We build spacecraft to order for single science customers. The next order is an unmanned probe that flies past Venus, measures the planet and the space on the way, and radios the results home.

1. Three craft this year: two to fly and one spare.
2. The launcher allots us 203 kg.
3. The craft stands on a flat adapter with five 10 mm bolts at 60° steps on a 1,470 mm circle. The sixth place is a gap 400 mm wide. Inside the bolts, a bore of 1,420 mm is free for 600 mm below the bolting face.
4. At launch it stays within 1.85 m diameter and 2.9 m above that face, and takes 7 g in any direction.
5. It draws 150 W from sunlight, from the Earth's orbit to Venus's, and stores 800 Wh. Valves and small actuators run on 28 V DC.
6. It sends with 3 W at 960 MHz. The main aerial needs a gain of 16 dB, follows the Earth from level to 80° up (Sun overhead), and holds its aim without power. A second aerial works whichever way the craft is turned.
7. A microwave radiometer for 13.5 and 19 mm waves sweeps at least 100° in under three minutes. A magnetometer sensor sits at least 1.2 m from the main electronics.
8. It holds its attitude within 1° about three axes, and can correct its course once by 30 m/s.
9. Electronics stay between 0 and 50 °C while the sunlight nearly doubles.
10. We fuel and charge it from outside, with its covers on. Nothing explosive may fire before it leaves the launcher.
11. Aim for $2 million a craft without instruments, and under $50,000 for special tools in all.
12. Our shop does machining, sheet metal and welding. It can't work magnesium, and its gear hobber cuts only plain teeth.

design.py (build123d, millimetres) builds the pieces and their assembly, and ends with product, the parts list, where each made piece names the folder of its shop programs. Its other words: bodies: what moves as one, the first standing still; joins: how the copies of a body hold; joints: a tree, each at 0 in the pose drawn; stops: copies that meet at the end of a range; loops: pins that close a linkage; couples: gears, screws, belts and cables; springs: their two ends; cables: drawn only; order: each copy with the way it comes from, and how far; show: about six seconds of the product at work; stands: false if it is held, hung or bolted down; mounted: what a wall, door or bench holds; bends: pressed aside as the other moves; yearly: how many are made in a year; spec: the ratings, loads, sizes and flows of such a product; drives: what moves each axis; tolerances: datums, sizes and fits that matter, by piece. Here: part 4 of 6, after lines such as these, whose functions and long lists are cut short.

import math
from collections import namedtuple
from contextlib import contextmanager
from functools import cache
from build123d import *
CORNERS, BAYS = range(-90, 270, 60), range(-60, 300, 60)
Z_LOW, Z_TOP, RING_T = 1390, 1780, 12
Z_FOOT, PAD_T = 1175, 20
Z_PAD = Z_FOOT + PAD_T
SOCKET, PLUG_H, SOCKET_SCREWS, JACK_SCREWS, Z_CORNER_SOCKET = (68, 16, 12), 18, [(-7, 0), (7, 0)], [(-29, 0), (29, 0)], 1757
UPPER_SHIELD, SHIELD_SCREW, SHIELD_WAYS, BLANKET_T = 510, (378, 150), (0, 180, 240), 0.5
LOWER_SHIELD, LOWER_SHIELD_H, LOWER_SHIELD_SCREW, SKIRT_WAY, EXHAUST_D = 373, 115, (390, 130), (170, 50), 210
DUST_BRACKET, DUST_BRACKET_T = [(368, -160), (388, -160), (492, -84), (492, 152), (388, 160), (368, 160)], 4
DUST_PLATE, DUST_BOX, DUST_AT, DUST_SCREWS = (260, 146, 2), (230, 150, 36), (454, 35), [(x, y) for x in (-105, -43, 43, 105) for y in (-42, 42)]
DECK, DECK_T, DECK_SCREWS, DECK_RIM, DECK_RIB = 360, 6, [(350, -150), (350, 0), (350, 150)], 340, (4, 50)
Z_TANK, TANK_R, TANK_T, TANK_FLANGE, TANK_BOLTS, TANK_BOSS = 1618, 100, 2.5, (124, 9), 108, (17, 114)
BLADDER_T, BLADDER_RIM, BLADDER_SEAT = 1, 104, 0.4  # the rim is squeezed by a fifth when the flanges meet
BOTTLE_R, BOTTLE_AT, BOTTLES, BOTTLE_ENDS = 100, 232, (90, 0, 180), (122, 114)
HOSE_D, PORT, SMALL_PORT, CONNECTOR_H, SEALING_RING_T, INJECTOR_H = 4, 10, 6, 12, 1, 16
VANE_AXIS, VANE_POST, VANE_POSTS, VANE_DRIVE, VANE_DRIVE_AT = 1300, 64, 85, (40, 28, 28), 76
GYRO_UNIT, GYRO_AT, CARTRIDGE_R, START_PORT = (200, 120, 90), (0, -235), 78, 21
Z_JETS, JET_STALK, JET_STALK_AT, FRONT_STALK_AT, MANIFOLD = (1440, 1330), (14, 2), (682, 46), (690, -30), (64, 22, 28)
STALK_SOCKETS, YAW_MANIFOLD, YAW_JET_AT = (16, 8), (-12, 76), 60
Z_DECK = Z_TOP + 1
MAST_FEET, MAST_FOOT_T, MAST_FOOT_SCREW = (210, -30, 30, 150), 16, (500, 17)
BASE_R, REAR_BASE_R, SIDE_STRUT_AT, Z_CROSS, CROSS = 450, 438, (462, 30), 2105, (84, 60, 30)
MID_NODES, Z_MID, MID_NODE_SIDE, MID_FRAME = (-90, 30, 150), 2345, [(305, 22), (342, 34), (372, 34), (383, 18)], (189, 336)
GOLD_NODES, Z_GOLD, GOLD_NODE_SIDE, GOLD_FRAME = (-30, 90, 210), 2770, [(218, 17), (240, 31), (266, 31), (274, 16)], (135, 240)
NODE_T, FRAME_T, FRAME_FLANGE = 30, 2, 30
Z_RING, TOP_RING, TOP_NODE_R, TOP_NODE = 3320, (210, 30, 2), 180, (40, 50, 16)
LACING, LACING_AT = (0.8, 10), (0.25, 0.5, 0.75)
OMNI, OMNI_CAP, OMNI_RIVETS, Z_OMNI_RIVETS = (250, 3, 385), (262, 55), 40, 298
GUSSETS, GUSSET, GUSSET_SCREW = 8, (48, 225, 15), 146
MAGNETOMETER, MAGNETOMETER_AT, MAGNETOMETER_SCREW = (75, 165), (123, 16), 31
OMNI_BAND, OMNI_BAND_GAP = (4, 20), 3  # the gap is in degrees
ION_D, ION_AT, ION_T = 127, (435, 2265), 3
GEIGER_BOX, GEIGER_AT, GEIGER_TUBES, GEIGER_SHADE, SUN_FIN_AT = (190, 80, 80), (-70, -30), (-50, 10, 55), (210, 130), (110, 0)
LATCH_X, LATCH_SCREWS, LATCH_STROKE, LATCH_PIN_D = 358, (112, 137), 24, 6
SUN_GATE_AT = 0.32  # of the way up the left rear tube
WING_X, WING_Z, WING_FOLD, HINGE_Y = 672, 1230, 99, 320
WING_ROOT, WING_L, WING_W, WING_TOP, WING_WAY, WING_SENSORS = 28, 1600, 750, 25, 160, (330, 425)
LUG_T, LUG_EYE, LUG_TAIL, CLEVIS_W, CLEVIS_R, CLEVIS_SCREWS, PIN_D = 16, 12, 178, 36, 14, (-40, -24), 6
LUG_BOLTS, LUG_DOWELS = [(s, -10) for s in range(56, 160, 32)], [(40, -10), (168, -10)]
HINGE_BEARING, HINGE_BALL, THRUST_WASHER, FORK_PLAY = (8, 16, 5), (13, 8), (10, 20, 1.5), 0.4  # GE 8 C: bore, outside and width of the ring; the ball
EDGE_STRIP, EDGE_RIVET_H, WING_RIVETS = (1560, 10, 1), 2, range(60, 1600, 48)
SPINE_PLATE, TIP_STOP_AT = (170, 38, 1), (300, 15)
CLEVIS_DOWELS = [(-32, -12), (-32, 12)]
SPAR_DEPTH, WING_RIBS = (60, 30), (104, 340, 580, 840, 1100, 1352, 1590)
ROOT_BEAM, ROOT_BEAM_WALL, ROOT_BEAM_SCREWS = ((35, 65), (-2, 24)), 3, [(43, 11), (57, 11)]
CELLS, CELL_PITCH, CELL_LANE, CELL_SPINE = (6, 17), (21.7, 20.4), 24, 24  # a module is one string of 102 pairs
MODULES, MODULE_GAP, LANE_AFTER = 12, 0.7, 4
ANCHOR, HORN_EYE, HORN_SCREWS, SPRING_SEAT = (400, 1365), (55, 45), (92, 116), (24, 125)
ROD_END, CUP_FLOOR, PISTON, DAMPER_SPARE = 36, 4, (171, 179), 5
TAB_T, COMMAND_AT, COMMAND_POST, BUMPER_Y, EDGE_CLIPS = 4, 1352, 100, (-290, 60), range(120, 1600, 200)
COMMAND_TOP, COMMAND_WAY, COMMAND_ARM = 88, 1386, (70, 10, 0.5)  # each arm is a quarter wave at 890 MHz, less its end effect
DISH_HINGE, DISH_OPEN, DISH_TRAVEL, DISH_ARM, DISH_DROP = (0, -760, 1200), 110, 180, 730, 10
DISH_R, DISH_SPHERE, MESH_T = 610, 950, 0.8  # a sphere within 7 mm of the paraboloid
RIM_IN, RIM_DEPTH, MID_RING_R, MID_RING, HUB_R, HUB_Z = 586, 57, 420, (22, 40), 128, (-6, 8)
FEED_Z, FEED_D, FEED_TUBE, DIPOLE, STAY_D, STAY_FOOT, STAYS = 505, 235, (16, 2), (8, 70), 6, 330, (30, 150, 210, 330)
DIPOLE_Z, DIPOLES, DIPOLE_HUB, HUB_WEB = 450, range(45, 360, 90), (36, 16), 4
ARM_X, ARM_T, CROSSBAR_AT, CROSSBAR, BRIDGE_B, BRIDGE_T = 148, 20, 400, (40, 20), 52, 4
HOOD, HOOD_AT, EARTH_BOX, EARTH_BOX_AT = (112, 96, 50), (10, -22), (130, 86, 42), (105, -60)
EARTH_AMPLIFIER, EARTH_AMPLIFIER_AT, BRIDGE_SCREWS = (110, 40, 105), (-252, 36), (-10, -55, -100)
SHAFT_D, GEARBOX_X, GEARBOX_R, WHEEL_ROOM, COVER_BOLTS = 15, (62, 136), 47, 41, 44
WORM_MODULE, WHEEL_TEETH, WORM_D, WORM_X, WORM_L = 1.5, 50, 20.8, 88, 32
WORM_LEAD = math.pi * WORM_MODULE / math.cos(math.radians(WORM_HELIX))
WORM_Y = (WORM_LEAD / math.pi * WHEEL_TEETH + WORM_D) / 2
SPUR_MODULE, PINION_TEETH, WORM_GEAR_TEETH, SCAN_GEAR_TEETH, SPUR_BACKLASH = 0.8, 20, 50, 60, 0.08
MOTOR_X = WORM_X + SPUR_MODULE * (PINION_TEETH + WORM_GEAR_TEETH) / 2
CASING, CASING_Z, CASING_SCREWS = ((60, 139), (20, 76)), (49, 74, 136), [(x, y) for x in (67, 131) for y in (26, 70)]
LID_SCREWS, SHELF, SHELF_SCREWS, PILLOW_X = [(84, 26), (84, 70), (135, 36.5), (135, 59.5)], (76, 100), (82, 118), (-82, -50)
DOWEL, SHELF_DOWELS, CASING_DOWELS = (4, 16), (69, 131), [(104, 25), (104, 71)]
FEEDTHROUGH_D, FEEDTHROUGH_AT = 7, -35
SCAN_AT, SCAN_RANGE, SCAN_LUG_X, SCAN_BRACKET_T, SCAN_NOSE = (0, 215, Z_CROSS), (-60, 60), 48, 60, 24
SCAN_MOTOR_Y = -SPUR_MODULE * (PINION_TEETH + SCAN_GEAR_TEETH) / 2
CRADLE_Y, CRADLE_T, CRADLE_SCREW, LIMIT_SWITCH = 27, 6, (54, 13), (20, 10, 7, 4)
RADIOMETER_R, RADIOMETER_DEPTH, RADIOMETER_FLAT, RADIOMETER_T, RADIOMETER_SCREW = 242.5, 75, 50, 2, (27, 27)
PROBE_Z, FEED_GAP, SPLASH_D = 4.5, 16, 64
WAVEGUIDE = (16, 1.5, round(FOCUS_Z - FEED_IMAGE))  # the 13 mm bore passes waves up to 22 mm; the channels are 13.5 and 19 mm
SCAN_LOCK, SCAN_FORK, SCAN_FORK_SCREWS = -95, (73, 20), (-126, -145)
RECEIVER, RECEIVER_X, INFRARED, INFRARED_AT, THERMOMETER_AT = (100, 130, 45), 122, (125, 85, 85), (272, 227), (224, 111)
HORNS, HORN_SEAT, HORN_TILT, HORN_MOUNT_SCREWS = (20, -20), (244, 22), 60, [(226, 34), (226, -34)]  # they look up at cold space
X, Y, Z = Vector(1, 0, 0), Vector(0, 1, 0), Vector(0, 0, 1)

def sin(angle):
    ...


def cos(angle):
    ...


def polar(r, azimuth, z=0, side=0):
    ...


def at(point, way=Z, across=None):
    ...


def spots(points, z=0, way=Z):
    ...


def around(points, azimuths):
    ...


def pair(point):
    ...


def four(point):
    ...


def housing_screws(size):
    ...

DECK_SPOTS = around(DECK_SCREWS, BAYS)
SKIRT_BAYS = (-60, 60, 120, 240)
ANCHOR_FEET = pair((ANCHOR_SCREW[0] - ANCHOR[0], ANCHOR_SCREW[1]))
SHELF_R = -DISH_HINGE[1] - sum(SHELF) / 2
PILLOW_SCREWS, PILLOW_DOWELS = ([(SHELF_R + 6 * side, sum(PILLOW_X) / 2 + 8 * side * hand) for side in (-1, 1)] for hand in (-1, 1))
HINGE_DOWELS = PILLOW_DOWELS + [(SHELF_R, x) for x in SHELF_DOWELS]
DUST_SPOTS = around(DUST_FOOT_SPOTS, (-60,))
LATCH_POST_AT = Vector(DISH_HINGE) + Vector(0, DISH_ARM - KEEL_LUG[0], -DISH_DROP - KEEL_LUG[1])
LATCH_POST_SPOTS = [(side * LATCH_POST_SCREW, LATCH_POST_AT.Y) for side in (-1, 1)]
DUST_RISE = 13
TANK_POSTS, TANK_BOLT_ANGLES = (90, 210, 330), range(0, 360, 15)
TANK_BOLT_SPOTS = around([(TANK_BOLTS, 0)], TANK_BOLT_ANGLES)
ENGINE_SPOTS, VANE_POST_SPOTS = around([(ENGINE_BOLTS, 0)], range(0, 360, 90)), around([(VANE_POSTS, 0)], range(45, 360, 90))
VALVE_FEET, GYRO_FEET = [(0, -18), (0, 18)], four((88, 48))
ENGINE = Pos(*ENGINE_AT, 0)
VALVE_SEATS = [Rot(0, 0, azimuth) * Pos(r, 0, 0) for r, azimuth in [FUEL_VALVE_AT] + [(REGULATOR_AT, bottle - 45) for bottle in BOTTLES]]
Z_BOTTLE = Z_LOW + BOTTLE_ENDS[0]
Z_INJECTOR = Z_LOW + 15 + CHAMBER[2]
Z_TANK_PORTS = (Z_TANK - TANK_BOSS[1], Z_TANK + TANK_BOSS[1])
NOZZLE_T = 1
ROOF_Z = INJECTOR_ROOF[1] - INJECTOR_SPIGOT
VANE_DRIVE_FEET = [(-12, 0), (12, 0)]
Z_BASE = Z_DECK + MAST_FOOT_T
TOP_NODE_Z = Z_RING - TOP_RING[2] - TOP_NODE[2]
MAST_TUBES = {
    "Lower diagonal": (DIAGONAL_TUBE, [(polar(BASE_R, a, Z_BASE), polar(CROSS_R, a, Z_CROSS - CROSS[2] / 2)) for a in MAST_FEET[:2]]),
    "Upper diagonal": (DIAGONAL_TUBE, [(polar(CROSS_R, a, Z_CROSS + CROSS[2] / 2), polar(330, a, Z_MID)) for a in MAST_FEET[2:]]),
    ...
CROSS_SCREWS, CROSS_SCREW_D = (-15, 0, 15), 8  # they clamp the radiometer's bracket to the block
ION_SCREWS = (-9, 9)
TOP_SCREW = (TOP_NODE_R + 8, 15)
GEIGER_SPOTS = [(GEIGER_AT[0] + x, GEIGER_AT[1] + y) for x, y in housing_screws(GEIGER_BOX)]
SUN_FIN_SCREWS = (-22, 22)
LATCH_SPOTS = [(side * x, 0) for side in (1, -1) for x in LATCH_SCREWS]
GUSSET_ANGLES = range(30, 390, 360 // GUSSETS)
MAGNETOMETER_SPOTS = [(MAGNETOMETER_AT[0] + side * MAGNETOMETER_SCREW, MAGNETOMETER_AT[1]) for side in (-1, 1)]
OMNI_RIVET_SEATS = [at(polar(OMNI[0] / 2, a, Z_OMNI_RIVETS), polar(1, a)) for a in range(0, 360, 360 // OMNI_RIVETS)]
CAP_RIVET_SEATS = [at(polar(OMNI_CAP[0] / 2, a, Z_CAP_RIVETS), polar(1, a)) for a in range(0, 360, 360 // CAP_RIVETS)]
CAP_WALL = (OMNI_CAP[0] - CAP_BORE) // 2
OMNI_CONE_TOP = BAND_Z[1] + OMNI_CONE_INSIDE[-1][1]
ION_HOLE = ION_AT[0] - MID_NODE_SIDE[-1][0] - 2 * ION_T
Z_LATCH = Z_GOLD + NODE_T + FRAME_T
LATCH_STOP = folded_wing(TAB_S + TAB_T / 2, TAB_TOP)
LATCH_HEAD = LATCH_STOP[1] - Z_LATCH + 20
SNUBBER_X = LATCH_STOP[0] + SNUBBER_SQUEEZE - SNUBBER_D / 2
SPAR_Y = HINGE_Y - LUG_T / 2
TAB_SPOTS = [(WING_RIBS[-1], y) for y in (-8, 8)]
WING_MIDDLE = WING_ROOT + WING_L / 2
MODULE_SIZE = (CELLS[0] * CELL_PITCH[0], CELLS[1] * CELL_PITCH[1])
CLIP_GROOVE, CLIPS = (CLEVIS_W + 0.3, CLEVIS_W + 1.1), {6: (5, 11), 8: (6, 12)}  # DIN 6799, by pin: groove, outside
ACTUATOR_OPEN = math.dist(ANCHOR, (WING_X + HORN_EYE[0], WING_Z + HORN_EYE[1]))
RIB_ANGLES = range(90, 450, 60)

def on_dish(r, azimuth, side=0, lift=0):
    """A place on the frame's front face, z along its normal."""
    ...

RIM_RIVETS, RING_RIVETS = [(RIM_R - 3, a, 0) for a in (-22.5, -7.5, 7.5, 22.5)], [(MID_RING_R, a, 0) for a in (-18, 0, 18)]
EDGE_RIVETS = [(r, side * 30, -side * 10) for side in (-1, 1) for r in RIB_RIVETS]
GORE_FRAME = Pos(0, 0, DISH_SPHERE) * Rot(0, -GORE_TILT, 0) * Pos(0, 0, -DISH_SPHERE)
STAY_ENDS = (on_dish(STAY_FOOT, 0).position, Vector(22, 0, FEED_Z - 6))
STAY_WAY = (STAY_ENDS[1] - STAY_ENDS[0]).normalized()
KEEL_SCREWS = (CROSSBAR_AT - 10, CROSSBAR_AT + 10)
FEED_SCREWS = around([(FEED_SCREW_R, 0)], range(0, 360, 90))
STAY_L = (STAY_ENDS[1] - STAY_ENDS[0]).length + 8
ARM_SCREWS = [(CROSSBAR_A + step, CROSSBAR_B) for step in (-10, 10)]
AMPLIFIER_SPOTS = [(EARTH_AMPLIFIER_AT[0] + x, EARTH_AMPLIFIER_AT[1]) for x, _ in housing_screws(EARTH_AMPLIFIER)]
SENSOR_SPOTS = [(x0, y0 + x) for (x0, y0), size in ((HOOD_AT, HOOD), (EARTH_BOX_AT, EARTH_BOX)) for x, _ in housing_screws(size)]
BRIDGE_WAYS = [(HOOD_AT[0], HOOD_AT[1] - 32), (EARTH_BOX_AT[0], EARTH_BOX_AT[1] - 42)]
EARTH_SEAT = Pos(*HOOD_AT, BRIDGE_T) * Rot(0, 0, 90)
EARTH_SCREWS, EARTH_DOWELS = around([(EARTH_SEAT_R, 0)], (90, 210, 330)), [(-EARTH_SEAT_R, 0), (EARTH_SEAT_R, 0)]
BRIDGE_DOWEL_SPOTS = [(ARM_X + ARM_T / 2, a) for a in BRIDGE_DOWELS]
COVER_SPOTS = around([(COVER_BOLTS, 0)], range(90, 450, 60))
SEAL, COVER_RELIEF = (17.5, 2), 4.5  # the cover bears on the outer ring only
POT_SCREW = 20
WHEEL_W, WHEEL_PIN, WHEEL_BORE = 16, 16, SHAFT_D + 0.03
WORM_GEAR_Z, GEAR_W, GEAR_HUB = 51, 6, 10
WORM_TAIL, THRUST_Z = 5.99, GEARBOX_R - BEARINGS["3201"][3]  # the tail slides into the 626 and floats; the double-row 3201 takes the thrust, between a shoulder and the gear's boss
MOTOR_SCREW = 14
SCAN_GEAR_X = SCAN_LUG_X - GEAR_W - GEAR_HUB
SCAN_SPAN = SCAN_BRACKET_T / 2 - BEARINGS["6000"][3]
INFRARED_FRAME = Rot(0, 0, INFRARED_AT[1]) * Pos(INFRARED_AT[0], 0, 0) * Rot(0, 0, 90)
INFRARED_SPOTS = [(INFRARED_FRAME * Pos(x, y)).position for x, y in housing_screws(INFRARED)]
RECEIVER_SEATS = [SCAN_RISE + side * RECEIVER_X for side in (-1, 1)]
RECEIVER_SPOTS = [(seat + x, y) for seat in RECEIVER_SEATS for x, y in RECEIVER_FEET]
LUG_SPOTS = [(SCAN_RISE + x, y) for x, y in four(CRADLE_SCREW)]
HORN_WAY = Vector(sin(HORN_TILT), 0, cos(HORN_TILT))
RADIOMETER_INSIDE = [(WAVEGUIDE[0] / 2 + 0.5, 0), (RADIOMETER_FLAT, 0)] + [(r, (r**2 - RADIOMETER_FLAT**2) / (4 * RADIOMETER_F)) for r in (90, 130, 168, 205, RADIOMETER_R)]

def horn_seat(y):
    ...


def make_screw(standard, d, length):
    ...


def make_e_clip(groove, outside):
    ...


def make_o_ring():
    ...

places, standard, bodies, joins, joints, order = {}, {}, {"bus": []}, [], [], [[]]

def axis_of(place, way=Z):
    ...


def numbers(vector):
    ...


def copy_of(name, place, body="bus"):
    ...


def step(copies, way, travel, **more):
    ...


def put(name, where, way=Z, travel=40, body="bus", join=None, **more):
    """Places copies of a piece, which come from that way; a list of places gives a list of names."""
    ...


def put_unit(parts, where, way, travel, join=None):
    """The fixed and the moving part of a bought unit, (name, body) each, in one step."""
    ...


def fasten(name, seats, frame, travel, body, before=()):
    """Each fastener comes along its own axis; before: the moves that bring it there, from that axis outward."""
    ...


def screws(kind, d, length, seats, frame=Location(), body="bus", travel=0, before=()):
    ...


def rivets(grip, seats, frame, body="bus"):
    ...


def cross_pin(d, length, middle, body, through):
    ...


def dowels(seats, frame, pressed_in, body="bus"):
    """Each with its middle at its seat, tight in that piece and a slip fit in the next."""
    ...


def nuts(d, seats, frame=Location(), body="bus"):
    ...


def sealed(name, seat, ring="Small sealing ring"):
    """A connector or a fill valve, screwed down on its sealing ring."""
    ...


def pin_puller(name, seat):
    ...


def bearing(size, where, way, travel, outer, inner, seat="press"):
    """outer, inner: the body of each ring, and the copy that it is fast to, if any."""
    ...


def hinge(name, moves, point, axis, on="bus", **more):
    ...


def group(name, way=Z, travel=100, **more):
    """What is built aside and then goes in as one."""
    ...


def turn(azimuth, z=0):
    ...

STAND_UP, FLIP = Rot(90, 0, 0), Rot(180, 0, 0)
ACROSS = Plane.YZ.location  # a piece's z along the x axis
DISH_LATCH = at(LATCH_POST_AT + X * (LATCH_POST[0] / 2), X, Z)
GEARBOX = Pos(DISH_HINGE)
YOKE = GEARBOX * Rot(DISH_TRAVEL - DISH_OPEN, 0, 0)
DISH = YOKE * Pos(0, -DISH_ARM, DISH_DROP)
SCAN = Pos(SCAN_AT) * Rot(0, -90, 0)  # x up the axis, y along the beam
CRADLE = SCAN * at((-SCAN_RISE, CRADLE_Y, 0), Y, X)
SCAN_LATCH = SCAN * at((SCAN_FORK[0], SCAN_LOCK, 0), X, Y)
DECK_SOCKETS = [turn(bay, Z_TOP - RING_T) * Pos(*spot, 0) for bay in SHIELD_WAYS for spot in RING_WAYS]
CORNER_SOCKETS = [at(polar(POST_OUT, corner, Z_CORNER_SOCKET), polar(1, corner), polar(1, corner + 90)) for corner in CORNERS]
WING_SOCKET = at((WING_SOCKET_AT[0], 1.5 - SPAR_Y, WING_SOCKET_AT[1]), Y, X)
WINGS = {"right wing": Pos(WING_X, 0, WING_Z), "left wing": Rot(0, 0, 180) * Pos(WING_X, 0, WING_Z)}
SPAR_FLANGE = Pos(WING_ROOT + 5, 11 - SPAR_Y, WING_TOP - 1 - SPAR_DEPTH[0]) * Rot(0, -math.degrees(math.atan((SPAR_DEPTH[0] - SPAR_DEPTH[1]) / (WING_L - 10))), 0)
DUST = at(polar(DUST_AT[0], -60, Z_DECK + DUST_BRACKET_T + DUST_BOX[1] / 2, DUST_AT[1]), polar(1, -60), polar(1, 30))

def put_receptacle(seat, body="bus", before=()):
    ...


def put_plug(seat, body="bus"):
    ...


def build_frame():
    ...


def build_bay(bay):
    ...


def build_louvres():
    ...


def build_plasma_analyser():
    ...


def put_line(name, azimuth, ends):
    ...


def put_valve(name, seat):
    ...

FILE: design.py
def build_propulsion():
    top, under = Pos(0, 0, Z_LOW), Pos(0, 0, Z_LOW - DECK_T)
    with group("propulsion module", -Z, 400):
        put("Engine deck", under)
        with group("engine", Z, 100):  # beam welded
            throat = put("Engine throat", ENGINE * top)
            put("Engine nozzle", ENGINE * Pos(0, 0, Z_LOW - 15 - NOZZLE_T) * FLIP, -Z, join=("weld", throat))
            chamber = put("Engine chamber", ENGINE * Pos(0, 0, Z_LOW + 15), join=("weld", throat))
            put("Catalyst bed", ENGINE * Pos(0, 0, Z_LOW + 15), travel=60)
            with group("injector", Z, 40):
                put("Engine injector", ENGINE * Pos(0, 0, Z_INJECTOR), join=("weld", chamber))
                put("Fuel atomiser", ENGINE * Pos(0, 0, Z_INJECTOR + ROOF_Z) * FLIP, -Z, 15)
        screws("ISO4762", 5, 10, spots(ENGINE_SPOTS, 5), ENGINE * top)
        cartridge = put("Oxidiser cartridge", ENGINE * top * Pos(0, -CARTRIDGE_R, 0))
        screws("ISO4762", 5, 16, spots([(0, -CARTRIDGE_R)], 0, -Z), ENGINE * under)
        head = ENGINE * Pos(0, 0, Z_INJECTOR + INJECTOR_H)
        fuel_port, start_port = sealed("Line connector", head, "Large sealing ring"), sealed("Start line connector", head * Pos(0, -START_PORT, 0))
        put_line("Oxidiser line", 0, (start_port, cartridge))
        valve = put_valve("Fuel valve", VALVE_SEATS[0])
        put_line("Fuel line", 0, (fuel_port, valve))
        feed = put_line("Outlet line", 0, (valve,))
        put("Tank post", spots(around([(TANK_BOLTS, 0)], TANK_POSTS), Z_LOW))
        screws("ISO4762", 5, 16, spots(around([(TANK_BOLTS, 0)], TANK_POSTS), 0, -Z), under)
        put("Short post", [ENGINE * seat for seat in spots(VANE_POST_SPOTS, Z_LOW - DECK_T - VANE_POST)], -Z)
        screws("ISO4762", 5, 16, spots(VANE_POST_SPOTS), ENGINE * top)
        ring = ENGINE * Pos(0, 0, VANE_AXIS + VANE_DRIVE[2] / 2)
        with group("jet vanes", -Z, 40):
            put("Vane ring", ring)
            for k in range(4):
                body, frame, inward = f"jet vane {k + 1}", ENGINE * turn(90 * k, VANE_AXIS) * Pos(VANE_DRIVE_AT, 0, 0), polar(-1, 90 * k)
                nose = frame * at((-VANE_DRIVE[0] / 2, 0, 0), -X, Z)
                with group(f"drive of {body}", -Z, 40):
                    unit_parts = [copy_of("Vane actuator case", frame), copy_of("Vane actuator shaft", nose * Rot(0, 0, 180), body)]
                    step(unit_parts, Z, 0)
                    put("Jet vane", nose * Pos(0, 0, 2) * Rot(0, 0, 180), inward, 15, body)
                    screws("ISO4026", 3, 6, [at((8, 0, 7), X)], nose * Rot(0, 0, 180), body)
                screws("ISO4762", 4, 12, spots(VANE_DRIVE_FEET, VANE_DRIVE[2] / 2 + 6), frame)
                hinge(body, body, frame.position, inward, range=[-25, 25])
                drives.append({"joint": body, "by": unit_parts, "rated": 0.1, "peak": 0.25, "speed": 100, "brake": False})
        screws("ISO4762", 5, 16, spots(VANE_POST_SPOTS, 0, -Z), ring)
        equator = Pos(0, 0, Z_TANK)
        with group("fuel tank", Z, 130):
            put("Tank half", equator)
            put("Tank bladder", equator * Pos(0, 0, -BLADDER_T / 2))
            put("Tank half", equator * FLIP, travel=110)
            through = [spot for spot, a in zip(TANK_BOLT_SPOTS, TANK_BOLT_ANGLES) if a not in TANK_POSTS]
            screws("ISO4762", 5, 25, spots(through, TANK_FLANGE[1]), equator)
            nuts(5, spots(through, -TANK_FLANGE[1], -Z), equator)
            outlet, inlet = (sealed("Line connector", at((0, 0, z), way), "Large sealing ring") for z, way in zip(Z_TANK_PORTS, (-Z, Z)))
        joins.append([feed, outlet, "crimp"])
        screws("ISO4762", 5, 25, spots(around([(TANK_BOLTS, 0)], TANK_POSTS), TANK_FLANGE[1]), equator)
        for azimuth, seat in zip(BOTTLES, VALVE_SEATS[1:]):  # the first presses the fuel at 16 bar, the other two feed the jets at 1 bar
            port = put("Gas bottle", Pos(polar(BOTTLE_AT, azimuth, Z_BOTTLE)), travel=250)
            screws("ISO4762", 8, 16, spots([polar(BOTTLE_AT, azimuth)], 0, -Z), under)
            reducer = put_valve("Gas regulator" if azimuth == BOTTLES[0] else "Jet regulator", seat)
            put_line("Bottle line", azimuth - 45, (port, reducer))
            if azimuth == BOTTLES[0]:
                put_line("Tank line", 0, (inlet, reducer))
        put("Gyro unit", top * Pos(*GYRO_AT, 0))
        screws("ISO4762", 5, 16, spots(GYRO_FEET, 0, -Z), under * Pos(*GYRO_AT, 0))
        put("Dish latch post", Pos(LATCH_POST_AT) * STAND_UP, -Z)
        screws("ISO4762", 5, 10, spots(LATCH_POST_SPOTS, -5, -Z), under)
    screws("ISO4762", 5, 16, spots(DECK_SPOTS, 0, -Z), under)
    pin_puller("dish latch", DISH_LATCH)
    floor = Pos(0, 0, Z_LOW - LOWER_SHIELD_H)
    shield = put("Lower shield", floor, -Z, 130)
    screws("ISO7380", 4, 10, spots(around(pair(LOWER_SHIELD_SCREW), SKIRT_BAYS), LOWER_SHIELD_H - 1, -Z), floor)
    put("Hinge shade", turn(-60, Z_LOW - 68) * Pos(LOWER_SHIELD + 5, 0, 0) * Rot(0, 0, -90) * Rot(0, 180, 0), polar(1, -60), 20, join=("glue", shield))


# Three jets at the front and at the back give roll and pitch, two at each rear side give yaw
JET_CLUSTERS = {-90: (FRONT_STALK_AT, 3), 90: (JET_STALK_AT, 3), 30: (JET_STALK_AT, 2), 150: (pair(JET_STALK_AT)[0], 2)}
JET_SEATS = {3: [at((side * MANIFOLD[0] / 2, 0, 15), X * side) for side in (-1, 1)] + [at((14, 0, MANIFOLD[2]))], 2: [at((YAW_JET_AT, 0, MANIFOLD[2])), at((YAW_JET_AT, 0, 0), -Z)]}
JET_INLETS = {3: at((0, MANIFOLD[1] / 2, 15), Y), 2: at((YAW_MANIFOLD[1], 0, MANIFOLD[2] / 2), X)}


def jet_frame(corner):
    (r, side), count = JET_CLUSTERS[corner]
    return turn(corner, Z_JETS[3 - count]) * Pos(r, side, 0) * Rot(0, 0, 90 if count == 3 else math.copysign(90, side))


def build_jets():
    for corner, (spot, count) in JET_CLUSTERS.items():
        frame = jet_frame(corner)
        with group(f"jets at {corner}", Z, 20):
            manifold = put("Triple jet manifold" if count == 3 else "Twin jet manifold", frame)
            put("Long jet stalk" if count == 3 else "Short jet stalk", turn(corner, Z_PAD - STALK_SOCKETS[0]) * Pos(*spot, 0), -Z, join=("glue", manifold, pads[corner]))
            fasten("Gas jet", JET_SEATS[count], frame, 10, "bus")  # with thread sealant
            sealed("Hose connector", frame * JET_INLETS[count])


def build_deck():
    frame = DUST
    with group("upper shield", Z, 40):
        shield = put("Upper shield", Pos(0, 0, Z_TOP))
        put("Dust detector bracket", turn(-60, Z_DECK))
        with group("dust detector"):
            put("Dust detector box", frame)
            with group("sounding plate", polar(1, -60), 30):
                plate = put("Dust detector plate", frame * Pos(0, DUST_RISE, DUST_BOX[2]))
                put("Dust microphone", frame * Pos(50, DUST_RISE, DUST_BOX[2]) * FLIP, polar(-1, -60), join=("glue", plate))
            screws("ISO7380", 3, 8, spots(DUST_SCREWS, DUST_PLATE[2]), frame * Pos(0, DUST_RISE, DUST_BOX[2]))
        screws("ISO7380", 4, 12, spots(DUST_SPOTS, Z_TOP, -Z))
    screws("ISO7380", 4, 14, spots(around(pair(SHIELD_SCREW), BAYS[:1]), Z_DECK + DUST_BRACKET_T))
    screws("ISO7380", 4, 10, spots(around(pair(SHIELD_SCREW), BAYS[1:]), Z_DECK))
    put("Upper blanket", Pos(0, 0, Z_DECK), travel=20, join=("glue", shield))


def put_tubes(name, nodes):
    """Each tube comes in from above; nodes: those at the lower end of each."""
    tubes = []
    for (low, high), node in zip(MAST_TUBES[name][1], nodes):
        way = (high - low).normalized()
        tubes.append(put(name, at(low, way.cross(Z), way), Z, 30, join=("weld", node)))
    return tubes


def build_mast():
    with group("mast", Z, 30):  # TIG welded in a jig, tier by tier, with its two frames; the upper frame is brush-plated afterwards
        cross = put("Cross block", Pos(0, 0, Z_CROSS))
        feet = []
        for (low, high), azimuth in zip(MAST_TUBES["Lower diagonal"][1], MAST_FEET):
            diagonal = put("Lower diagonal", at(low, (high - low).cross(Z), high - low), -Z, 30, join=("weld", cross))
            feet.append(put("Mast foot", turn(azimuth, Z_DECK), -Z, join=("weld", diagonal)))
        front, upper = put_tubes("Front mast tube", feet), put_tubes("Upper diagonal", [cross, cross])
        middle = [put("Middle node", turn(a, Z_MID), join=("weld", *tubes)) for a, tubes in zip(MID_NODES, (front, upper[:1], upper[1:]))]
        for (low, high), azimuth, node in zip(MAST_TUBES["Rear mast tube"][1], MAST_FEET[2:], middle[1:]):
            rear = put("Rear mast tube", at(low, (high - low).cross(Z), high - low), polar(1, azimuth), 30, join=("weld", node))
            put("Mast foot", turn(azimuth, Z_DECK), -Z, join=("weld", rear))
        put("Middle frame", Pos(0, 0, Z_MID + NODE_T), join=("weld", *middle))
        tubes = put_tubes("Middle mast tube", [node for node in middle for _ in range(2)])
        gold = [put("Gold frame node", turn(a, Z_GOLD), join=("weld", tubes[2 * k + 1], tubes[(2 * k + 2) % 6])) for k, a in enumerate(GOLD_NODES)]
        put("Gold frame", Pos(0, 0, Z_GOLD + NODE_T), join=("weld", *gold))
        tubes = put_tubes("Top mast tube", [node for node in gold for _ in range(2)])
        for k, a in enumerate(MID_NODES):
            put("Top node", turn(a, TOP_NODE_Z), join=("weld", tubes[2 * k], tubes[(2 * k - 1) % 6]))
    screws("ISO4762", 6, 25, spots(around(pair(MAST_FOOT_SCREW), MAST_FEET), Z_BASE))
    for name, laced in (("Front mast tube", (0, 1)), ("Rear mast tube", (0,)), ("Middle mast tube", (0, 2)), ("Top mast tube", (0, 5))):
        (d, _), ends = MAST_TUBES[name]
        for k in laced:
            low, high = ends[k]
            put(f"Lacing {d}", [at(low + (high - low) * share, high - low) for share in LACING_AT], join=("tie", f"{name}-{k + 1}"), in_place="tied")


def build_omni():
    ring = Pos(0, 0, Z_RING)
    with group("omni antenna", Z, 200):
        plate = put("Top ring", Pos(0, 0, Z_RING - TOP_RING[2]) * FLIP)
        with group("magnetometer", -Z, 50):
            can = put("Magnetometer can", Pos(*MAGNETOMETER_AT, Z_RING - TOP_RING[2]))
            put("Fluxgate sensor", Pos(*MAGNETOMETER_AT, Z_RING - TOP_RING[2] - 120), travel=125, join=("glue", can))
        screws("ISO7380", 4, 10, spots(MAGNETOMETER_SPOTS), ring)
        with group("omni shell"):
            shell = put("Omni shell", ring)
            band = put("Omni band", ring, travel=100)
            rivets(OMNI[1] + OMNI_BAND[0], OMNI_RIVET_SEATS, ring)
            put("Omni cone", ring * Pos(0, 0, OMNI_CONE_TOP) * FLIP, travel=90, join=("glue", band))
            with group("omni cap"):
                cap = put("Omni cap", ring * Pos(0, 0, OMNI[2]), join=("glue", shell))
                rivets(CAP_WALL, CAP_RIVET_SEATS, ring * Pos(0, 0, OMNI[2]))
                put("Omni disc", ring * Pos(0, 0, OMNI[2] + OMNI_CAP[1] - 6), -Z, 70, join=("glue", cap))
        joins.append([shell, plate, "glue"])
        for azimuth in GUSSET_ANGLES:
            put("Omni gusset", turn(azimuth, Z_RING) * Pos(OMNI[0] / 2, 0, 0) * STAND_UP, polar(1, azimuth), join=("glue", shell))
        screws("ISO7380", 4, 12, spots(around([(GUSSET_SCREW, 0)], GUSSET_ANGLES), -TOP_RING[2], -Z), ring)
    screws("ISO7380", 4, 10, spots(around(pair(TOP_SCREW), MID_NODES)), ring)


def on_tube(name, k, share):
    """A place in a mast tube, z along it and x toward the right wing."""
    low, high = MAST_TUBES[name][1][k]
    way = high - low
    return at(low + way * share, way, way.cross(X).cross(way))


SUN_GATE = on_tube("Rear mast tube", 1, SUN_GATE_AT)


def build_mast_instruments():
    put("Sun gate", SUN_GATE, axis_of(SUN_GATE, X), 20, join=("glue", "Rear mast tube-2"))
    shelf = Pos(0, 0, Z_MID + NODE_T + FRAME_T)
    seat = shelf * Pos(*GEIGER_AT, 0)
    with group("Geiger counters", Z, 60):
        shell = put("Geiger box", seat)
        put("Geiger supply", seat * at((30, GEIGER_BOX[1] / 2 - 3, 28), -Y, X), -Z, 60, join=("glue", shell))
        put("Short post", seat * Pos(-30, 0, GEIGER_BOX[2]))
        screws("ISO7380", 5, 12, [at((-30, 0, GEIGER_BOX[2] - 3), -Z)], seat)
        shade = seat * Pos(-40, -45, GEIGER_BOX[2] + VANE_POST)
        put("Geiger shade", shade)
        screws("ISO7380", 5, 12, [at((10, 45, 1.5))], shade)
        put("Geiger tube", [seat * at((x, -GEIGER_BOX[1] / 2, 45), -Y) for x in GEIGER_TUBES], -Y, 65, join=("glue", shell))
    screws("ISO7380", 4, 10, spots(GEIGER_SPOTS, -FRAME_T, -Z), shelf, travel=60)
    put("Sun shade fin", shelf * Pos(*SUN_FIN_AT, 0) * STAND_UP, travel=30)
    screws("ISO7380", 4, 10, spots([(SUN_FIN_AT[0] + x, SUN_FIN_AT[1]) for x in SUN_FIN_SCREWS], -FRAME_T, -Z), shelf, travel=60)
    frame = turn(MID_NODES[0], Z_MID) * Pos(MID_NODE_SIDE[-1][0] + 2 * ION_T, 0, 0)
    put("Ion chamber bracket", frame, -Y)
    screws("ISO7380", 4, 10, [at((-ION_T, y, 20), X) for y in ION_SCREWS], frame)
    put("Ion chamber", frame * Pos(ION_HOLE, 0, 0), -Y, 80)
    screws("ISO7380", 6, 12, [at((ION_HOLE, 0, ION_T))], frame)
    beam = put("Latch beam", Pos(0, 0, Z_LATCH) * STAND_UP, travel=15, path=[[0, 0, 15], [600, 0, 0]])
    screws("ISO7380", 5, 8, spots(LATCH_SPOTS, Z_LATCH - FRAME_T, -Z), travel=60)
    for side, wing in zip((1, -1), WINGS):
        snubbers[wing] = put("Latch snubber", Pos(side * SNUBBER_X, 0, LATCH_STOP[1]) * STAND_UP, -Y, 30, join=("glue", beam))
        pin_puller(f"{wing} latch", Pos(side * LATCH_X, 0, Z_LATCH + LATCH_HEAD))


def limit_switch_at(side):
    """The cradle's back presses the switch's lever in by 1 mm at the end of the scan."""
    angle = abs(SCAN_RANGE[side > 0])
    return (CRADLE_Y + 1 - (SCAN_NOSE + LIMIT_SWITCH[2] + 0.3) * sin(angle)) / cos(angle) - LIMIT_SWITCH[0] / 2 - LIMIT_SWITCH[3]


def behind_dish(r, lift):
    """A place behind the radiometer's dish, on the thermometer's side: z away from the dish, x outward."""
    near, far = next((Vector(a), Vector(b)) for a, b in zip(RADIOMETER_INSIDE, RADIOMETER_INSIDE[1:]) if b[0] > r)
    along = (far - near).normalized()
    back = along.cross(Z)
    point = near + along * ((r - near.X) / along.X) + back * (RADIOMETER_T + lift)
    return CRADLE * turn(THERMOMETER_AT[1], CRADLE_T + RADIOMETER_T) * STAND_UP * at(point, back, along)


def build_radiometer():
    frame, body, half, levers = SCAN * ACROSS, "radiometer", SCAN_BRACKET_T / 2, []
    with group("radiometer", Y, 300):
        bracket = put("Scan bracket", frame)
        with group("scan shaft", -Z, 100):  # each bearing is pressed on by its inner ring, and its outer ring slides into retaining compound
            shaft = put("Scan shaft", frame, body=body)
            bearing("6000", frame * Pos(0, 0, -half), -Z, 45, ("bus", bracket), (body, shaft), "glue")
            put("Scan spacer", frame * Pos(0, 0, -SCAN_SPAN), Z, 90, body)
        bearing("6000", frame * Pos(0, 0, SCAN_SPAN), Z, 45, ("bus", bracket), (body, shaft), "glue")
        wheel = put("Scan gear", frame * Pos(0, 0, SCAN_GEAR_X), Z, 35, body)
        cross_pin(3, 20, frame * at((0, 0, SCAN_LUG_X - GEAR_HUB / 2), -X), body, (wheel, shaft))
        seat = frame * Pos(0, 0, -half) * Rot(0, 180, 0)
        put_unit([("Scan potentiometer case", "bus"), ("Scan potentiometer rotor", body)], seat, -Z, 35, [("", None), ("glue", shaft)])
        screws("ISO4762", 3, 10, spots(pair((0, POT_SCREW)), 3), seat)
        nose = frame * Pos(SCAN_MOTOR_Y, 0, SCAN_GEAR_X + GEAR_W + 0.5 - 23.5) * Rot(0, 180, 0)
        with group("scan motor", -Z, 100):
            motor = put_unit([("Scan motor case", "bus"), ("Scan motor shaft", "scan motor")], nose * Rot(0, 0, 9), Z, 0)
            pinion = put("Motor pinion", nose * Rot(0, 0, 9) * Pos(0, 0, -23.5), Z, 20, "scan motor")
            screws("ISO4026", 3, 4, [at((6, 0, -12.5), X)], nose * Rot(0, 0, 9), "scan motor")
        screws("ISO4026", 5, 10, [at((SCAN_MOTOR_Y, SCAN_NOSE - 0.5, -10), Y)], frame)
        for side in (-1, 1):
            switch = SCAN * at((0, limit_switch_at(side), SCAN_NOSE * side), Z * side, Y)
            levers.append(put_unit([("Limit switch", "bus"), ("Switch lever", "bus")], switch, axis_of(switch), 15, [("glue", bracket)])[1])
            lug = put("Scan lock lug" if side > 0 else "Scan lug", frame * Pos(0, 0, side * (SCAN_LUG_X + 6)), Z * side, 20, body)
            cross_pin(3, 24, frame * at((0, 0, side * (SCAN_LUG_X + 6)), -Y), body, (lug, shaft))
        put("Scan lock fork", SCAN, -Y, 80)
        screws("ISO4762", 4, 50, [at((SCAN_FORK[0], y, 0), X) for y in SCAN_FORK_SCREWS], SCAN)
        pin_puller("scan latch", SCAN_LATCH)
        with group("radiometer head", Y, 50):
            cradle = put("Radiometer cradle", CRADLE, body=body)
            put("Microwave receiver", [CRADLE * Pos(x, 0, 0) * FLIP for x in RECEIVER_SEATS], -Y, body=body)
            screws("ISO7380", 4, 14, spots(RECEIVER_SPOTS, CRADLE_T), CRADLE, body)
            with group("infrared radiometer", -Y):
                shell = put("Infrared radiometer box", CRADLE * INFRARED_FRAME * FLIP, body=body)
                put("Infrared detector", CRADLE * INFRARED_FRAME * Pos(0, 0, 3 - INFRARED[2]), Y, 90, body, ("glue", shell))
                way = CRADLE * INFRARED_FRAME * FLIP * at((0, -INFRARED[1] / 2, 50), -Y)
                put("Small grommet", way, axis_of(way), 10, body, ("glue", shell))
            screws("ISO7380", 4, 14, spots(INFRARED_SPOTS, CRADLE_T), CRADLE, body)
            mount = put("Horn mount", face := CRADLE * Pos(0, 0, CRADLE_T), Y, body=body)
            screws("ISO7380", 4, 14, spots(HORN_MOUNT_SCREWS, 0, -Z), CRADLE, body)
            put("Reference horn", [face * horn_seat(y) for y in HORNS], axis_of(CRADLE, HORN_WAY), 15, body, ("glue", mount))
        screws("ISO10642", 4, 14, spots(LUG_SPOTS, CRADLE_T), CRADLE, body)
        with group("radiometer dish", Y, 100):
            dish = put("Radiometer dish", CRADLE * Pos(0, 0, CRADLE_T + RADIOMETER_T), body=body)
            put("Temperature sensor", spot := behind_dish(THERMOMETER_AT[0], 0), axis_of(spot), 10, body, ("glue", dish))
        screws("ISO7380", 4, 8, spots(four(RADIOMETER_SCREW), CRADLE_T + RADIOMETER_T), CRADLE, body)
        with group("radiometer feed", Y, 20):
            guide = put("Radiometer feed tube", CRADLE, body=body, join=("glue", cradle))
            put("Waveguide short", CRADLE, -Y, 10, body, ("glue", guide))
            window = put("Feed window", CRADLE * Pos(0, 0, WAVEGUIDE[2]), Y, 20, body, ("glue", guide))
            put("Radiometer feed", CRADLE * Pos(0, 0, WAVEGUIDE[2] + FEED_GAP), Y, 20, body, ("glue", window))
    screws("ISO4762", CROSS_SCREW_D, 75, [at((x, -CROSS[1] / 2, Z_CROSS), -Y) for x in CROSS_SCREWS])
    bends.extend([lever, cradle] for lever in levers)
    hinge("radiometer scan", body, SCAN_AT, Z, range=list(SCAN_RANGE))
    hinge("scan motor", "scan motor", nose.position, Z)
    couples.append({"follows": "scan motor", "drive": "radiometer scan", "ratio": -SCAN_GEAR_TEETH / PINION_TEETH, "between": [pinion, wheel]})
    # 2.3 mN m at 200 steps a second x 1000 x 0.6 = 1.4 N m, clutch 2 N m, times 3 x 0.95. There is no brake: on the upright axis the gearhead's friction holds the dish
    drives.append({"joint": "radiometer scan", "by": motor, "rated": 4, "peak": 5.7, "speed": 1, "brake": True})

def build_gearbox():
    frame, body = GEARBOX * ACROSS, "dish"
    worm_frame, (low, seat, top) = GEARBOX * Pos(WORM_X, WORM_Y, 0) * Rot(0, 0, -90), CASING_Z
    dowels(spots(HINGE_DOWELS), turn(-90, Z_PAD), pads[-90])
    pillow = put("Pillow block", frame)
    screws("ISO4762", 5, 30, spots(PILLOW_SCREWS, 0, -Z), turn(-90, Z_FOOT))
    outboard = bearing("6002", frame * Pos(0, 0, PILLOW_X[0]), -X, 15, ("bus", pillow), (body, None))[1]
    shell = put("Gearbox housing", frame, travel=60)
    screws("ISO4762", 6, 30, spots([(SHELF_R, x) for x in SHELF_SCREWS], 0, -Z), turn(-90, Z_FOOT))
    standard["Shaft seal"] = ("ORING 15x1.5", make_o_ring)  # with two feedthroughs and sealant in the joints, they keep the air and the vacuum grease (MoS2) in
    put("Shaft seal", frame * Pos(0, 0, GEARBOX_X[0] + 7), X, 80)
    bearing("626", worm_frame * Pos(0, 0, -32), Z, 90, ("bus", shell), ("worm", None))
    with group("hinge shaft", X, 320):
        shaft = put("Hinge shaft", frame, body=body)
        wheel = put("Worm wheel", frame * Pos(0, 0, WORM_X), X, 110, body)  # a slip fit: the pin holds it and carries the torque
        put("Wheel pin", frame * at((-14, 0, WORM_X + WHEEL_PIN), X), -Y, 38, body, ("press", wheel, shaft))
    # The 3201 is pressed on by its inner ring, with the worm's tail shoulder on an anvil; the worm then screws into mesh, and a sleeve presses the outer ring home
    with group("worm", Z, 85, lead=round(WORM_LEAD, 4), at=numbers(worm_frame.position)):
        worm = put("Worm", worm_frame, body="worm")
        bearing("3201", worm_frame * Pos(0, 0, THRUST_Z), Z, 36, ("bus", shell), ("worm", worm))
    dowels(spots(CASING_DOWELS, GEARBOX_R), GEARBOX, shell)
    put("Bearing plate", GEARBOX * Pos(0, 0, GEARBOX_R))
    spur = put("Worm drive gear", worm_frame * Pos(0, 0, WORM_GEAR_Z), travel=20, body="worm")
    cross_pin(3, 20, worm_frame * at((0, 0, WORM_GEAR_Z + GEAR_W + GEAR_HUB / 2), -X), "worm", (spur, worm))
    nose = GEARBOX * Pos(MOTOR_X, WORM_Y, seat)
    with group("motor casing", Z, 30):
        put("Motor casing", GEARBOX)
        with group("dish motor", Z, 95):
            motor = put_unit([("Dish motor case", "bus"), ("Dish motor shaft", "dish motor")], nose, Z, 0)
            pinion = put("Motor pinion", nose * Pos(0, 0, -23.5), -Z, 20, "dish motor")
            screws("ISO4026", 3, 4, [at((6, 0, -12.5), X)], nose, "dish motor")
        screws("ISO7380", 3, 10, spots(pair((0, MOTOR_SCREW)), -5, -Z), nose)
    screws("ISO4762", 4, 30, spots(CASING_SCREWS, low + 20), GEARBOX)
    lid = put("Casing lid", GEARBOX * Pos(0, 0, top))
    put("Feedthrough", GEARBOX * Pos(WORM_X, WORM_Y, top + 2), join=("glue", lid))
    screws("ISO4762", 3, 8, spots(LID_SCREWS, top + 2), GEARBOX)
    cover_frame = frame * Pos(0, 0, GEARBOX_X[1])
    with group("gearbox cover", X, 60):
        cover = put("Gearbox cover", cover_frame)
        put("Feedthrough", cover_frame * Pos(FEEDTHROUGH_AT, 0, 5), X, 10, join=("glue", cover))
        put("Shaft seal", cover_frame * Pos(0, 0, COVER_RELIEF + SEAL[1] / 2), -X, 15)
        bearing("6002", cover_frame * Pos(0, 0, -5), -X, 15, ("bus", cover), (body, shaft))
        inside = cover_frame * Pos(0, 0, -5) * Rot(0, 180, 0)
        put_unit([("Dish potentiometer case", "bus"), ("Dish potentiometer rotor", body)], inside, -X, 15, [("", None), ("glue", shaft)])
        screws("ISO4762", 3, 8, spots(pair((0, POT_SCREW)), 3), inside)
    screws("ISO4762", 3, 12, spots(COVER_SPOTS, 5), cover_frame)
    joins.append([outboard, shaft, "press"])
    outside = frame * Pos(0, 0, PILLOW_X[0]) * Rot(0, 180, 0)
    put_unit([("Rotary joint case", "bus"), ("Rotary joint rotor", body)], outside, -X, 110, [("", None), ("glue", shaft)])
    screws("ISO4762", 3, 10, spots(pair((0, POT_SCREW)), 3), outside)
    hinge("dish hinge", body, DISH_HINGE, X, range=[DISH_OPEN - DISH_TRAVEL, DISH_OPEN])
    hinge("worm", "worm", worm_frame.position, Z)
    hinge("dish motor", "dish motor", nose.position, Z)
    couples.append({"follows": "worm", "drive": "dish hinge", "ratio": -WHEEL_TEETH, "between": [worm, wheel]})
    couples.append({"follows": "dish motor", "drive": "worm", "ratio": -WORM_GEAR_TEETH / PINION_TEETH, "between": [pinion, spur]})
    # 5 mN m at 200 steps a second x 360 x 0.7 = 1.26 N m, clutch 1.35 N m, times 2.5 x 0.95 x 50 x 0.35. There is no brake: the worm locks itself
    drives.append({"joint": "dish hinge", "by": motor, "rated": 52, "peak": 56, "speed": 0.067, "brake": True})
    return shaft


def build_dish(shaft):
    body, beam = "dish", axis_of(DISH)
    for side in (-1, 1):
        frame = YOKE * Pos(side * (ARM_X + ARM_T / 2), 0, 0) * ACROSS
        arm = put("Yoke arm", frame, X * side, 30, body)
        cross_pin(5, 36, frame * at((0, -2, 0), Y), body, (arm, shaft))
    seat = YOKE * at((ARM_X, *EARTH_AMPLIFIER_AT), -X, Y)
    with group("Earth sensor amplifier", -X, 60):
        shell = put("Earth amplifier box", seat, body=body)
        put("Earth sensor amplifier", seat * Pos(0, 0, EARTH_AMPLIFIER[2] - 3) * FLIP, X, 110, body, ("glue", shell))
        put("Small grommet", seat * at((0, EARTH_AMPLIFIER[1] / 2, 60), Y), axis_of(seat, Y), 10, body, ("glue", shell))
    screws("ISO4762", 4, 30, [at((ARM_X + ARM_T, *spot), X) for spot in AMPLIFIER_SPOTS], YOKE, body)
    bridge = YOKE * Pos(0, 0, BRIDGE_B)
    dowels(spots(BRIDGE_DOWEL_SPOTS), bridge, arm, body)
    with group("Earth sensor", beam, 60):
        plate = put("Sensor bridge", bridge, body=body)
        put("Small grommet", [bridge * seat for seat in spots(BRIDGE_WAYS, 0, -Z)], -beam, 10, body, ("glue", plate))
        hood, box_frame = bridge * EARTH_SEAT, bridge * Pos(*EARTH_BOX_AT, BRIDGE_T) * Rot(0, 0, 90)
        dowels(spots(EARTH_DOWELS), hood, plate, body)
        put("Earth sensor", hood, beam, body=body)
        screws("ISO4762", 4, 12, spots(EARTH_SCREWS, -BRIDGE_T, -Z), hood, body)
        put("Earth sensor hood", hood, beam, 60, body)
        put("Earth sensor supply", box_frame, beam, body=body, join=("glue", plate))
        put("Earth sensor box", box_frame, beam, 60, body)
        screws("ISO10642", 4, 12, spots(SENSOR_SPOTS, 0, -Z), bridge, body)
        put("Earth sensor cover", hood * Pos(0, 0, HOOD[2]), beam, body=body)
        screws("ISO7380", 4, 14, spots(housing_screws(HOOD), HOOD[2] + 6), hood, body)
    screws("ISO4762", 4, 12, spots([(ARM_X + ARM_T / 2, a) for a in BRIDGE_SCREWS], BRIDGE_T), bridge, body)
    with group("high-gain dish", beam, 60):  # TIG welded on a mould
        rim = put("Dish rim", DISH, body=body)
        inward = lambda a: axis_of(DISH * on_dish(RIM_IN, a))
        ribs = [put("Dish keel", DISH * turn(90) * STAND_UP, inward(90), 60, body, ("weld", rim))]
        ribs += [put("Dish rib", DISH * turn(a), inward(a), 60, body, ("weld", rim)) for a in RIB_ANGLES[1:]]
        hub = put("Dish hub", DISH, -beam, 40, body, ("weld", *ribs))
        for k, a in enumerate(RIB_ANGLES):
            put("Dish ring segment", DISH * turn(a + 30), beam, 40, body, ("weld", ribs[k], ribs[(k + 1) % 6]))
        put("Hub mesh", DISH * Pos(0, 0, HUB_Z[1] - HUB_WEB - MESH_T), -beam, body=body, join=("glue", hub))
        for gore in range(0, 360, 60):
            frame = DISH * turn(gore)
            put("Mesh gore", frame * GORE_FRAME, beam, 40, body)
            on_keel = [spot for spot in EDGE_RIVETS if gore + spot[1] == RIB_ANGLES[0]]
            rivets(1.9, [on_dish(*spot, lift=MESH_T) for spot in RIM_RIVETS + RING_RIVETS + EDGE_RIVETS if spot not in on_keel], frame, body)
            if on_keel:
                screws("ISO7380", 3, 5, [on_dish(*spot, lift=MESH_T) for spot in on_keel], frame, body)
        mast = put("Feed tube", DISH * Pos(0, 0, HUB_Z[0]), beam, 40, body, ("glue", hub))
        put("Small grommet", DISH * at((0, 0, HUB_Z[0]), -Z), -beam, 10, body, ("glue", mast))
        turnstile, feed = DISH * Pos(0, 0, DIPOLE_Z), DISH * Pos(0, 0, FEED_Z)
        insulator = put("Dipole hub", turnstile, beam, 60, body, ("glue", mast))
        for a in DIPOLES:
            put("Feed dipole", turnstile * at(polar(DIPOLE_HUB[0] / 2 - 8, a), polar(1, a)), axis_of(turnstile, polar(1, a)), 15, body, ("glue", insulator))
        head = put("Feed head", feed, beam, 25, body, ("glue", mast))
        put("Feed disc", feed, beam, 40, body)
        screws("ISO7380", 3, 8, spots(FEED_SCREWS, 1.5), feed, body)
        for a in STAYS:
            stay = DISH * turn(a) * at(STAY_ENDS[1] - STAY_WAY * STAY_L, STAY_WAY)
            put("Feed stay", stay, -axis_of(stay), STAY_L + 5, body, ("glue", head, ribs[(a - 90) % 360 // 60]))
        put("Yoke crossbar", DISH * Pos(0, CROSSBAR_AT, 0), -beam, body=body)
        screws("ISO4762", 6, 30, spots([(0, y) for y in KEEL_SCREWS], 0, -Z), DISH, body)
    screws("ISO4762", 6, 30, [at((side * (ARM_X + ARM_T), *spot), X * side) for side in (-1, 1) for spot in ARM_SCREWS], YOKE, body)


def put_pin(name, d, frame, way, body="bus"):
    """A pin through a clevis whose middle is at the frame's origin, its clip toward that way."""
    seat, (groove, outside) = frame * at(-way * (CLEVIS_W / 2), way), CLIPS[d]
    put(name, seat, -axis_of(seat), 45, body)
    standard[clip := f"Pin clip {groove}"] = (f"DIN6799 {groove}", lambda: make_e_clip(groove, outside))
    put(clip, seat * Pos(0, 0, CLIP_GROOVE[0] + 0.05), -axis_of(seat, X), 12, body)


MODULE_STATIONS = [WING_ROOT + 3 + (k + 0.5) * (MODULE_SIZE[0] + MODULE_GAP) + CELL_LANE * (k >= LANE_AFTER) for k in range(MODULES)]


def put_lug(frame, side, body):
    """Both lugs turn on spherical bearings; one runs between thrust washers, and the other floats 1.7 each way on its pin."""
    eye, beside = frame * Pos(0, side * HINGE_Y, 0) * STAND_UP, axis_of(frame, Y)
    with group(f"lug {side} of the {body}", beside * side, 30):
        lug = put("Hinge lug", eye, body=body)
        put_unit([("Hinge bearing ring", body), ("Hinge bearing ball", "bus")], eye, -beside, 20, [("press", lug)])
        dowels([at((s, side * (SPAR_Y + 4), h), Y * -side) for s, h in LUG_DOWELS], frame, lug, body)
        for face in (-1, 1) if side < 0 else ():
            put("Thrust washer", washer := eye * at((0, 0, face * LUG_T / 2), Z * face), axis_of(washer), 10, body, ("glue", lug))
    screws("ISO4762", 5, 16, [at((s, side * (SPAR_Y - 1.5), h), Y * -side) for s, h in LUG_BOLTS], frame, body, 42, [Z * -80])
    return lug


def build_wing(body):
    frame, right = WINGS[body], body == "right wing"
    out, beside = axis_of(frame, X), axis_of(frame, Y)
    clevises, lugs = [], []
    for side in (-1, 1):
        foot = (0 if right else 180) + 30 * side
        dowels(spots([(s, side * HINGE_Y + y) for s, y in CLEVIS_DOWELS], Z_PAD - WING_Z), frame, pads[foot])
        clevises.append(put("Hinge clevis", frame * Pos(0, side * HINGE_Y, 0) * STAND_UP, travel=20))
        screws("ISO4762", 5, 30, spots([(s, side * HINGE_Y) for s in CLEVIS_SCREWS], Z_PAD - WING_Z + 10), frame)
    anchor, eye = frame * Pos(ANCHOR[0] - WING_X, 0, ANCHOR[1] - WING_Z), frame * Pos(HORN_EYE[0], 0, HORN_EYE[1])
    way = (eye.position - anchor.position).normalized()
    line = at(anchor.position, way, beside.cross(way))
    with group(f"{body} actuator", out, 400):
        put_unit([("Wing damper cylinder", f"{body} damper"), ("Wing damper rod", f"{body} damper rod")], line, Z, 0)
        spring = put("Wing spring", line * Pos(0, 0, SPRING_SEAT[0]), way, ACTUATOR_OPEN, f"{body} damper")
        put("Spring cup", line * Pos(0, 0, ACTUATOR_OPEN - SPRING_SEAT[1]), way, 105, f"{body} damper rod")
        put("Actuator rod end", line * Pos(0, 0, ACTUATOR_OPEN - ROD_END), way, 15, f"{body} damper rod")
        put("Actuator anchor", anchor * Pos(0, 0, Z_LOW - ANCHOR[1]) * FLIP)
        put_pin("Actuator pin", PIN_D, anchor, Y)
    screws("ISO4762", 5, 16, spots(ANCHOR_FEET, Z_LOW - ANCHOR[1] - 6, -Z), anchor, travel=60)
    face = frame * Pos(0, 0, WING_TOP)
    with group(body, out, 100):
        beam, spars = put("Wing root beam", frame, body=body), {}
        for side, name in ((1, "Right spar"), (-1, "Left spar")):
            spars[side] = put(name, frame * at((0, side * SPAR_Y, WING_TOP - 1), Y * -side, X), beside * side, 30, body)
            screws("ISO7380", 4, 12, [at((s, side * SPAR_Y, h), Y * side) for s, h in ROOT_BEAM_SCREWS], frame, body)
            lugs.append(put_lug(frame, side, body))
        put_receptacle(frame * WING_SOCKET, body, [Z * -80])
        nuts(3, spots(SOCKET_SCREWS, -1.5, -Z), frame * WING_SOCKET, body)
        with group(f"skin of the {body}", Z, 40):
            skin = put("Wing skin", face * FLIP, body=body, join=("glue", beam, *spars.values()))
            put("Tip stop", tip := frame * at((WING_ROOT + WING_L, *TIP_STOP_AT), X), out, 20, body)
            screws("ISO7380", 4, 10, [at((0, 0, -1), -Z)], tip, body, before=[Z * -80])
        put("Wing rib", [face * Pos(s, 0, -1) * FLIP for s in WING_RIBS], -Z, 70, body, ("glue", skin))
        for side in (-1, 1):
            put("Edge strip", frame * at((WING_MIDDLE, side * (WING_W / 2 - 1), EDGE_RIVET_H), Y * -side, X), -Z, 20, body)
            rivets(2, [at((s, side * WING_W / 2, EDGE_RIVET_H), Y * side) for s in WING_RIVETS], frame, body)
        plate = put("Spine plate", face * Pos(COMMAND_AT, 0, 0), body=body, join=("glue", skin))
        put("Solar cell module", [face * Pos(s, side * (CELL_SPINE + MODULE_SIZE[1] / 2), 0) for s in MODULE_STATIONS for side in (-1, 1)], body=body, join=("glue", skin))
        lane = (MODULE_STATIONS[LANE_AFTER - 1] + MODULE_STATIONS[LANE_AFTER]) / 2
        put("Wing bumper", [face * Pos(lane, y if right else -y, 0) for y in BUMPER_Y], body=body, join=("glue", skin))
        for side in (-1, 1):
            put("Edge clip", [frame * at((s, side * WING_W / 2, WING_TOP - 10), Y * side, X) for s in EDGE_CLIPS], beside * side, 10, body, ("glue", skin))
        for s, sheet in ((WING_WAY, skin), (COMMAND_WAY, plate)):
            put("Small grommet", face * Pos(s, 0, -1) * FLIP, -Z, 25, body, ("glue", sheet))
        put("Wing horn", frame * STAND_UP, body=body)
        tab = put("Latch tab", frame, body=body)
        screws("ISO7380", 4, 10, spots([(s, 0) for s in HORN_SCREWS] + TAB_SPOTS, -2, -Z), face, body)
        if right:
            foot = face * Pos(COMMAND_AT, 0, SPINE_PLATE[2])
            carrier = put("Command antenna", foot * STAND_UP, body=body)
            put("Command antenna arm", [foot * Pos(0, 0, COMMAND_TOP) * turn(a) * Pos(4, 0, 0) for a in (0, 180)], body=body, join=("glue", carrier))
            screws("ISO7380", 4, 10, spots([(COMMAND_AT + 12, 0)], -2, -Z), face, body)
            standard["Stud M4x20"] = ("ROD M4x20", lambda: make_screw("ROD", 4, 20))
            put("Stud M4x20", face * Pos(COMMAND_AT - 12, 0, 9), -Z, 15, body)
            post = face * Pos(COMMAND_AT - 12, 0, -2 - COMMAND_POST)
            put("Command antenna post", post, -Z, 20, body)
            disc = put("Command antenna disc", post * Pos(0, 0, -1), -Z, body=body)
            put("Command antenna arm", [post * turn(a) * Pos(14, 0, 0) for a in DIPOLES], travel=10, body=body, join=("glue", disc))
            screws("ISO7380", 4, 10, [at((0, 0, -1), -Z)], post, body)
            put("Secondary Sun sensor", [frame * SPAR_FLANGE * Pos(s, 0, 0) * FLIP for s in WING_SENSORS], -Z, body=body, join=("glue", spars[-1]))
    for side in (-1, 1):
        put_pin("Hinge pin", HINGE_BEARING[0], frame * Pos(0, side * HINGE_Y, 0), Y * side)
    put_pin("Actuator pin", PIN_D, eye, Y, body)
    put_plug(frame * WING_SOCKET, body)
    hinge(body, body, frame.position, -beside, range=[0, WING_FOLD])
    hinge(f"{body} damper", f"{body} damper", anchor.position, beside)
    joints.append({"name": f"{body} damper rod", "type": "slide", "on": f"{body} damper", "moves": f"{body} damper rod", "at": numbers(anchor.position), "axis": numbers(way)})
    loops.append({"between": [f"{body} damper rod", body], "at": numbers(eye.position), "axis": numbers(beside)})
    springs.append({"copy": spring, "from": [f"{body} damper", numbers(anchor.position + way * SPRING_SEAT[0])], "to": [f"{body} damper rod", numbers(eye.position - way * SPRING_SEAT[1])]})
    stops.extend([{"joint": body, "at": 0, "between": [lugs[-1], clevises[0]]}, {"joint": body, "at": WING_FOLD, "between": [tab, snubbers[body]]}])
    bends.append([snubbers[body], tab])


pads, cases, pivots, snubbers, drives, couples, stops, loops, springs, bends = {}, {}, {}, {}, [], [], [], [], [], []
build_frame()
build_propulsion()
for bay_azimuth in BAYS:
    build_bay(bay_azimuth)
build_louvres()
build_plasma_analyser()
build_deck()
build_mast()
build_omni()
build_mast_instruments()
build_radiometer()
hinge_shaft = build_gearbox()
build_jets()
build_dish(hinge_shaft)
for wing_body in WINGS:
    build_wing(wing_body)
put("Deck plug", DECK_SOCKETS, travel=20)
for socket in CORNER_SOCKETS:
    put_plug(socket)

MACHINED, SHEET, EXTRUDED, STAINLESS, SHAFTING = "aluminium 6061-T6", "aluminium 5052-H32", "aluminium 6063-T6", "stainless steel 304", "stainless steel 420"
LAMINATE, BRONZE = "phenolic laminate", "phosphor bronze"
# Made pieces, by material and finish
MADE = {
    (MACHINED, "aluminium"): ["Upper ring", "Lower ring", "Foot pad", "Hinge pad", "Engine deck", "Tank post", "Short post", "Vane ring", "Louvre rail", "Plasma analyser box", "Dust detector box", "Triple jet manifold",
                              "Twin jet manifold", "Long jet stalk", "Short jet stalk", "Mast foot", "Cross block", "Middle node", "Gold frame node", "Top node", "Lower diagonal", "Upper diagonal", "Front mast tube",
                              "Rear mast tube", "Middle mast tube", "Top mast tube", "Magnetometer can", "Geiger box", "Sun shade fin", "Hinge clevis", "Hinge lug", "Actuator anchor", "Actuator rod end", "Command antenna post", "Dish keel",
                              "Dish hub", "Yoke arm", "Yoke crossbar", "Sensor bridge", "Earth sensor hood", "Earth sensor box", "Earth amplifier box", "Pillow block", "Scan bracket", "Scan lug", "Radiometer cradle",
                              "Wing root beam", "Dish latch post", "Scan lock lug", "Scan lock fork", "Horn mount", "Umbilical panel", "Waveguide short", "Scan spacer",
                              "Radiometer feed tube", "Radiometer feed", "Reference horn", "Infrared radiometer box", "Polished case", "Tank half", "Dust detector bracket"],
    (MACHINED, "gold"): ["Corner post", "Leg foot", "Upper leg strut", "Middle leg strut", "Lower leg strut", "Sun sensor bracket", "Gold case", "Subchassis", "Plasma inlet horn", "Dust detector plate", "Latch beam",
                         "Gearbox housing", "Gearbox cover", "Bearing plate", "Motor casing", "Casing lid"],
    (MACHINED, "white paint"): ["White case", "Radiator case", "Plasma inlet cap", "Wing horn", "Latch tab", "Wing bumper", "Tip stop"],
    (MACHINED, "black paint"): ["Feed tube", "Feed head", "Feed dipole"],
    (MACHINED, "#c8351e paint"): ["Earth sensor cover"],
    (SHEET, "aluminium"): ["Foot tie", "Mirror shield", "Upper shield", "Lower shield", "Louvre blade", "Middle frame", "Top ring", "Omni cone", "Omni disc", "Ion chamber bracket", "Geiger shade", "Edge strip",
                           "Mesh gore", "Hub mesh", "Radiometer dish"],
    (SHEET, "gold"): ["Gold frame"],
    (SHEET, "white paint"): ["Hinge shade", "Command antenna arm", "Spine plate"],
    (SHEET, "black paint"): ["Wing skin", "Right spar", "Left spar", "Wing rib", "Feed disc"],
    (EXTRUDED, "aluminium"): ["Dish rim", "Dish ring segment", "Dish rib", "Omni band"],
    (STAINLESS, "stainless steel"): ["Bottle line", "Tank line", "Outlet line", "Fuel line", "Oxidiser line", "Engine throat", "Engine nozzle", "Engine chamber", "Engine injector", "Jet vane", "Louvre pivot"],
    (SHAFTING, "stainless steel"): ["Hinge shaft", "Scan shaft", "Worm", "Motor pinion"],  # from hardened and tempered bar
    ("spring steel", "blackened steel"): ["Wing spring"],
    (MACHINED, "#7a4632 paint"): ["Spring cup"],
    (BRONZE, "bronze"): ["Worm drive gear", "Scan gear"],
    (LAMINATE, "#6e3b2a plastic"): ["Omni shell", "Omni cap"],
    (LAMINATE, "#8a5a2c plastic"): ["Omni gusset"],
    (LAMINATE, "black plastic"): ["Feed stay", "Dipole hub"],
    (LAMINATE, "white paint"): ["Command antenna"],
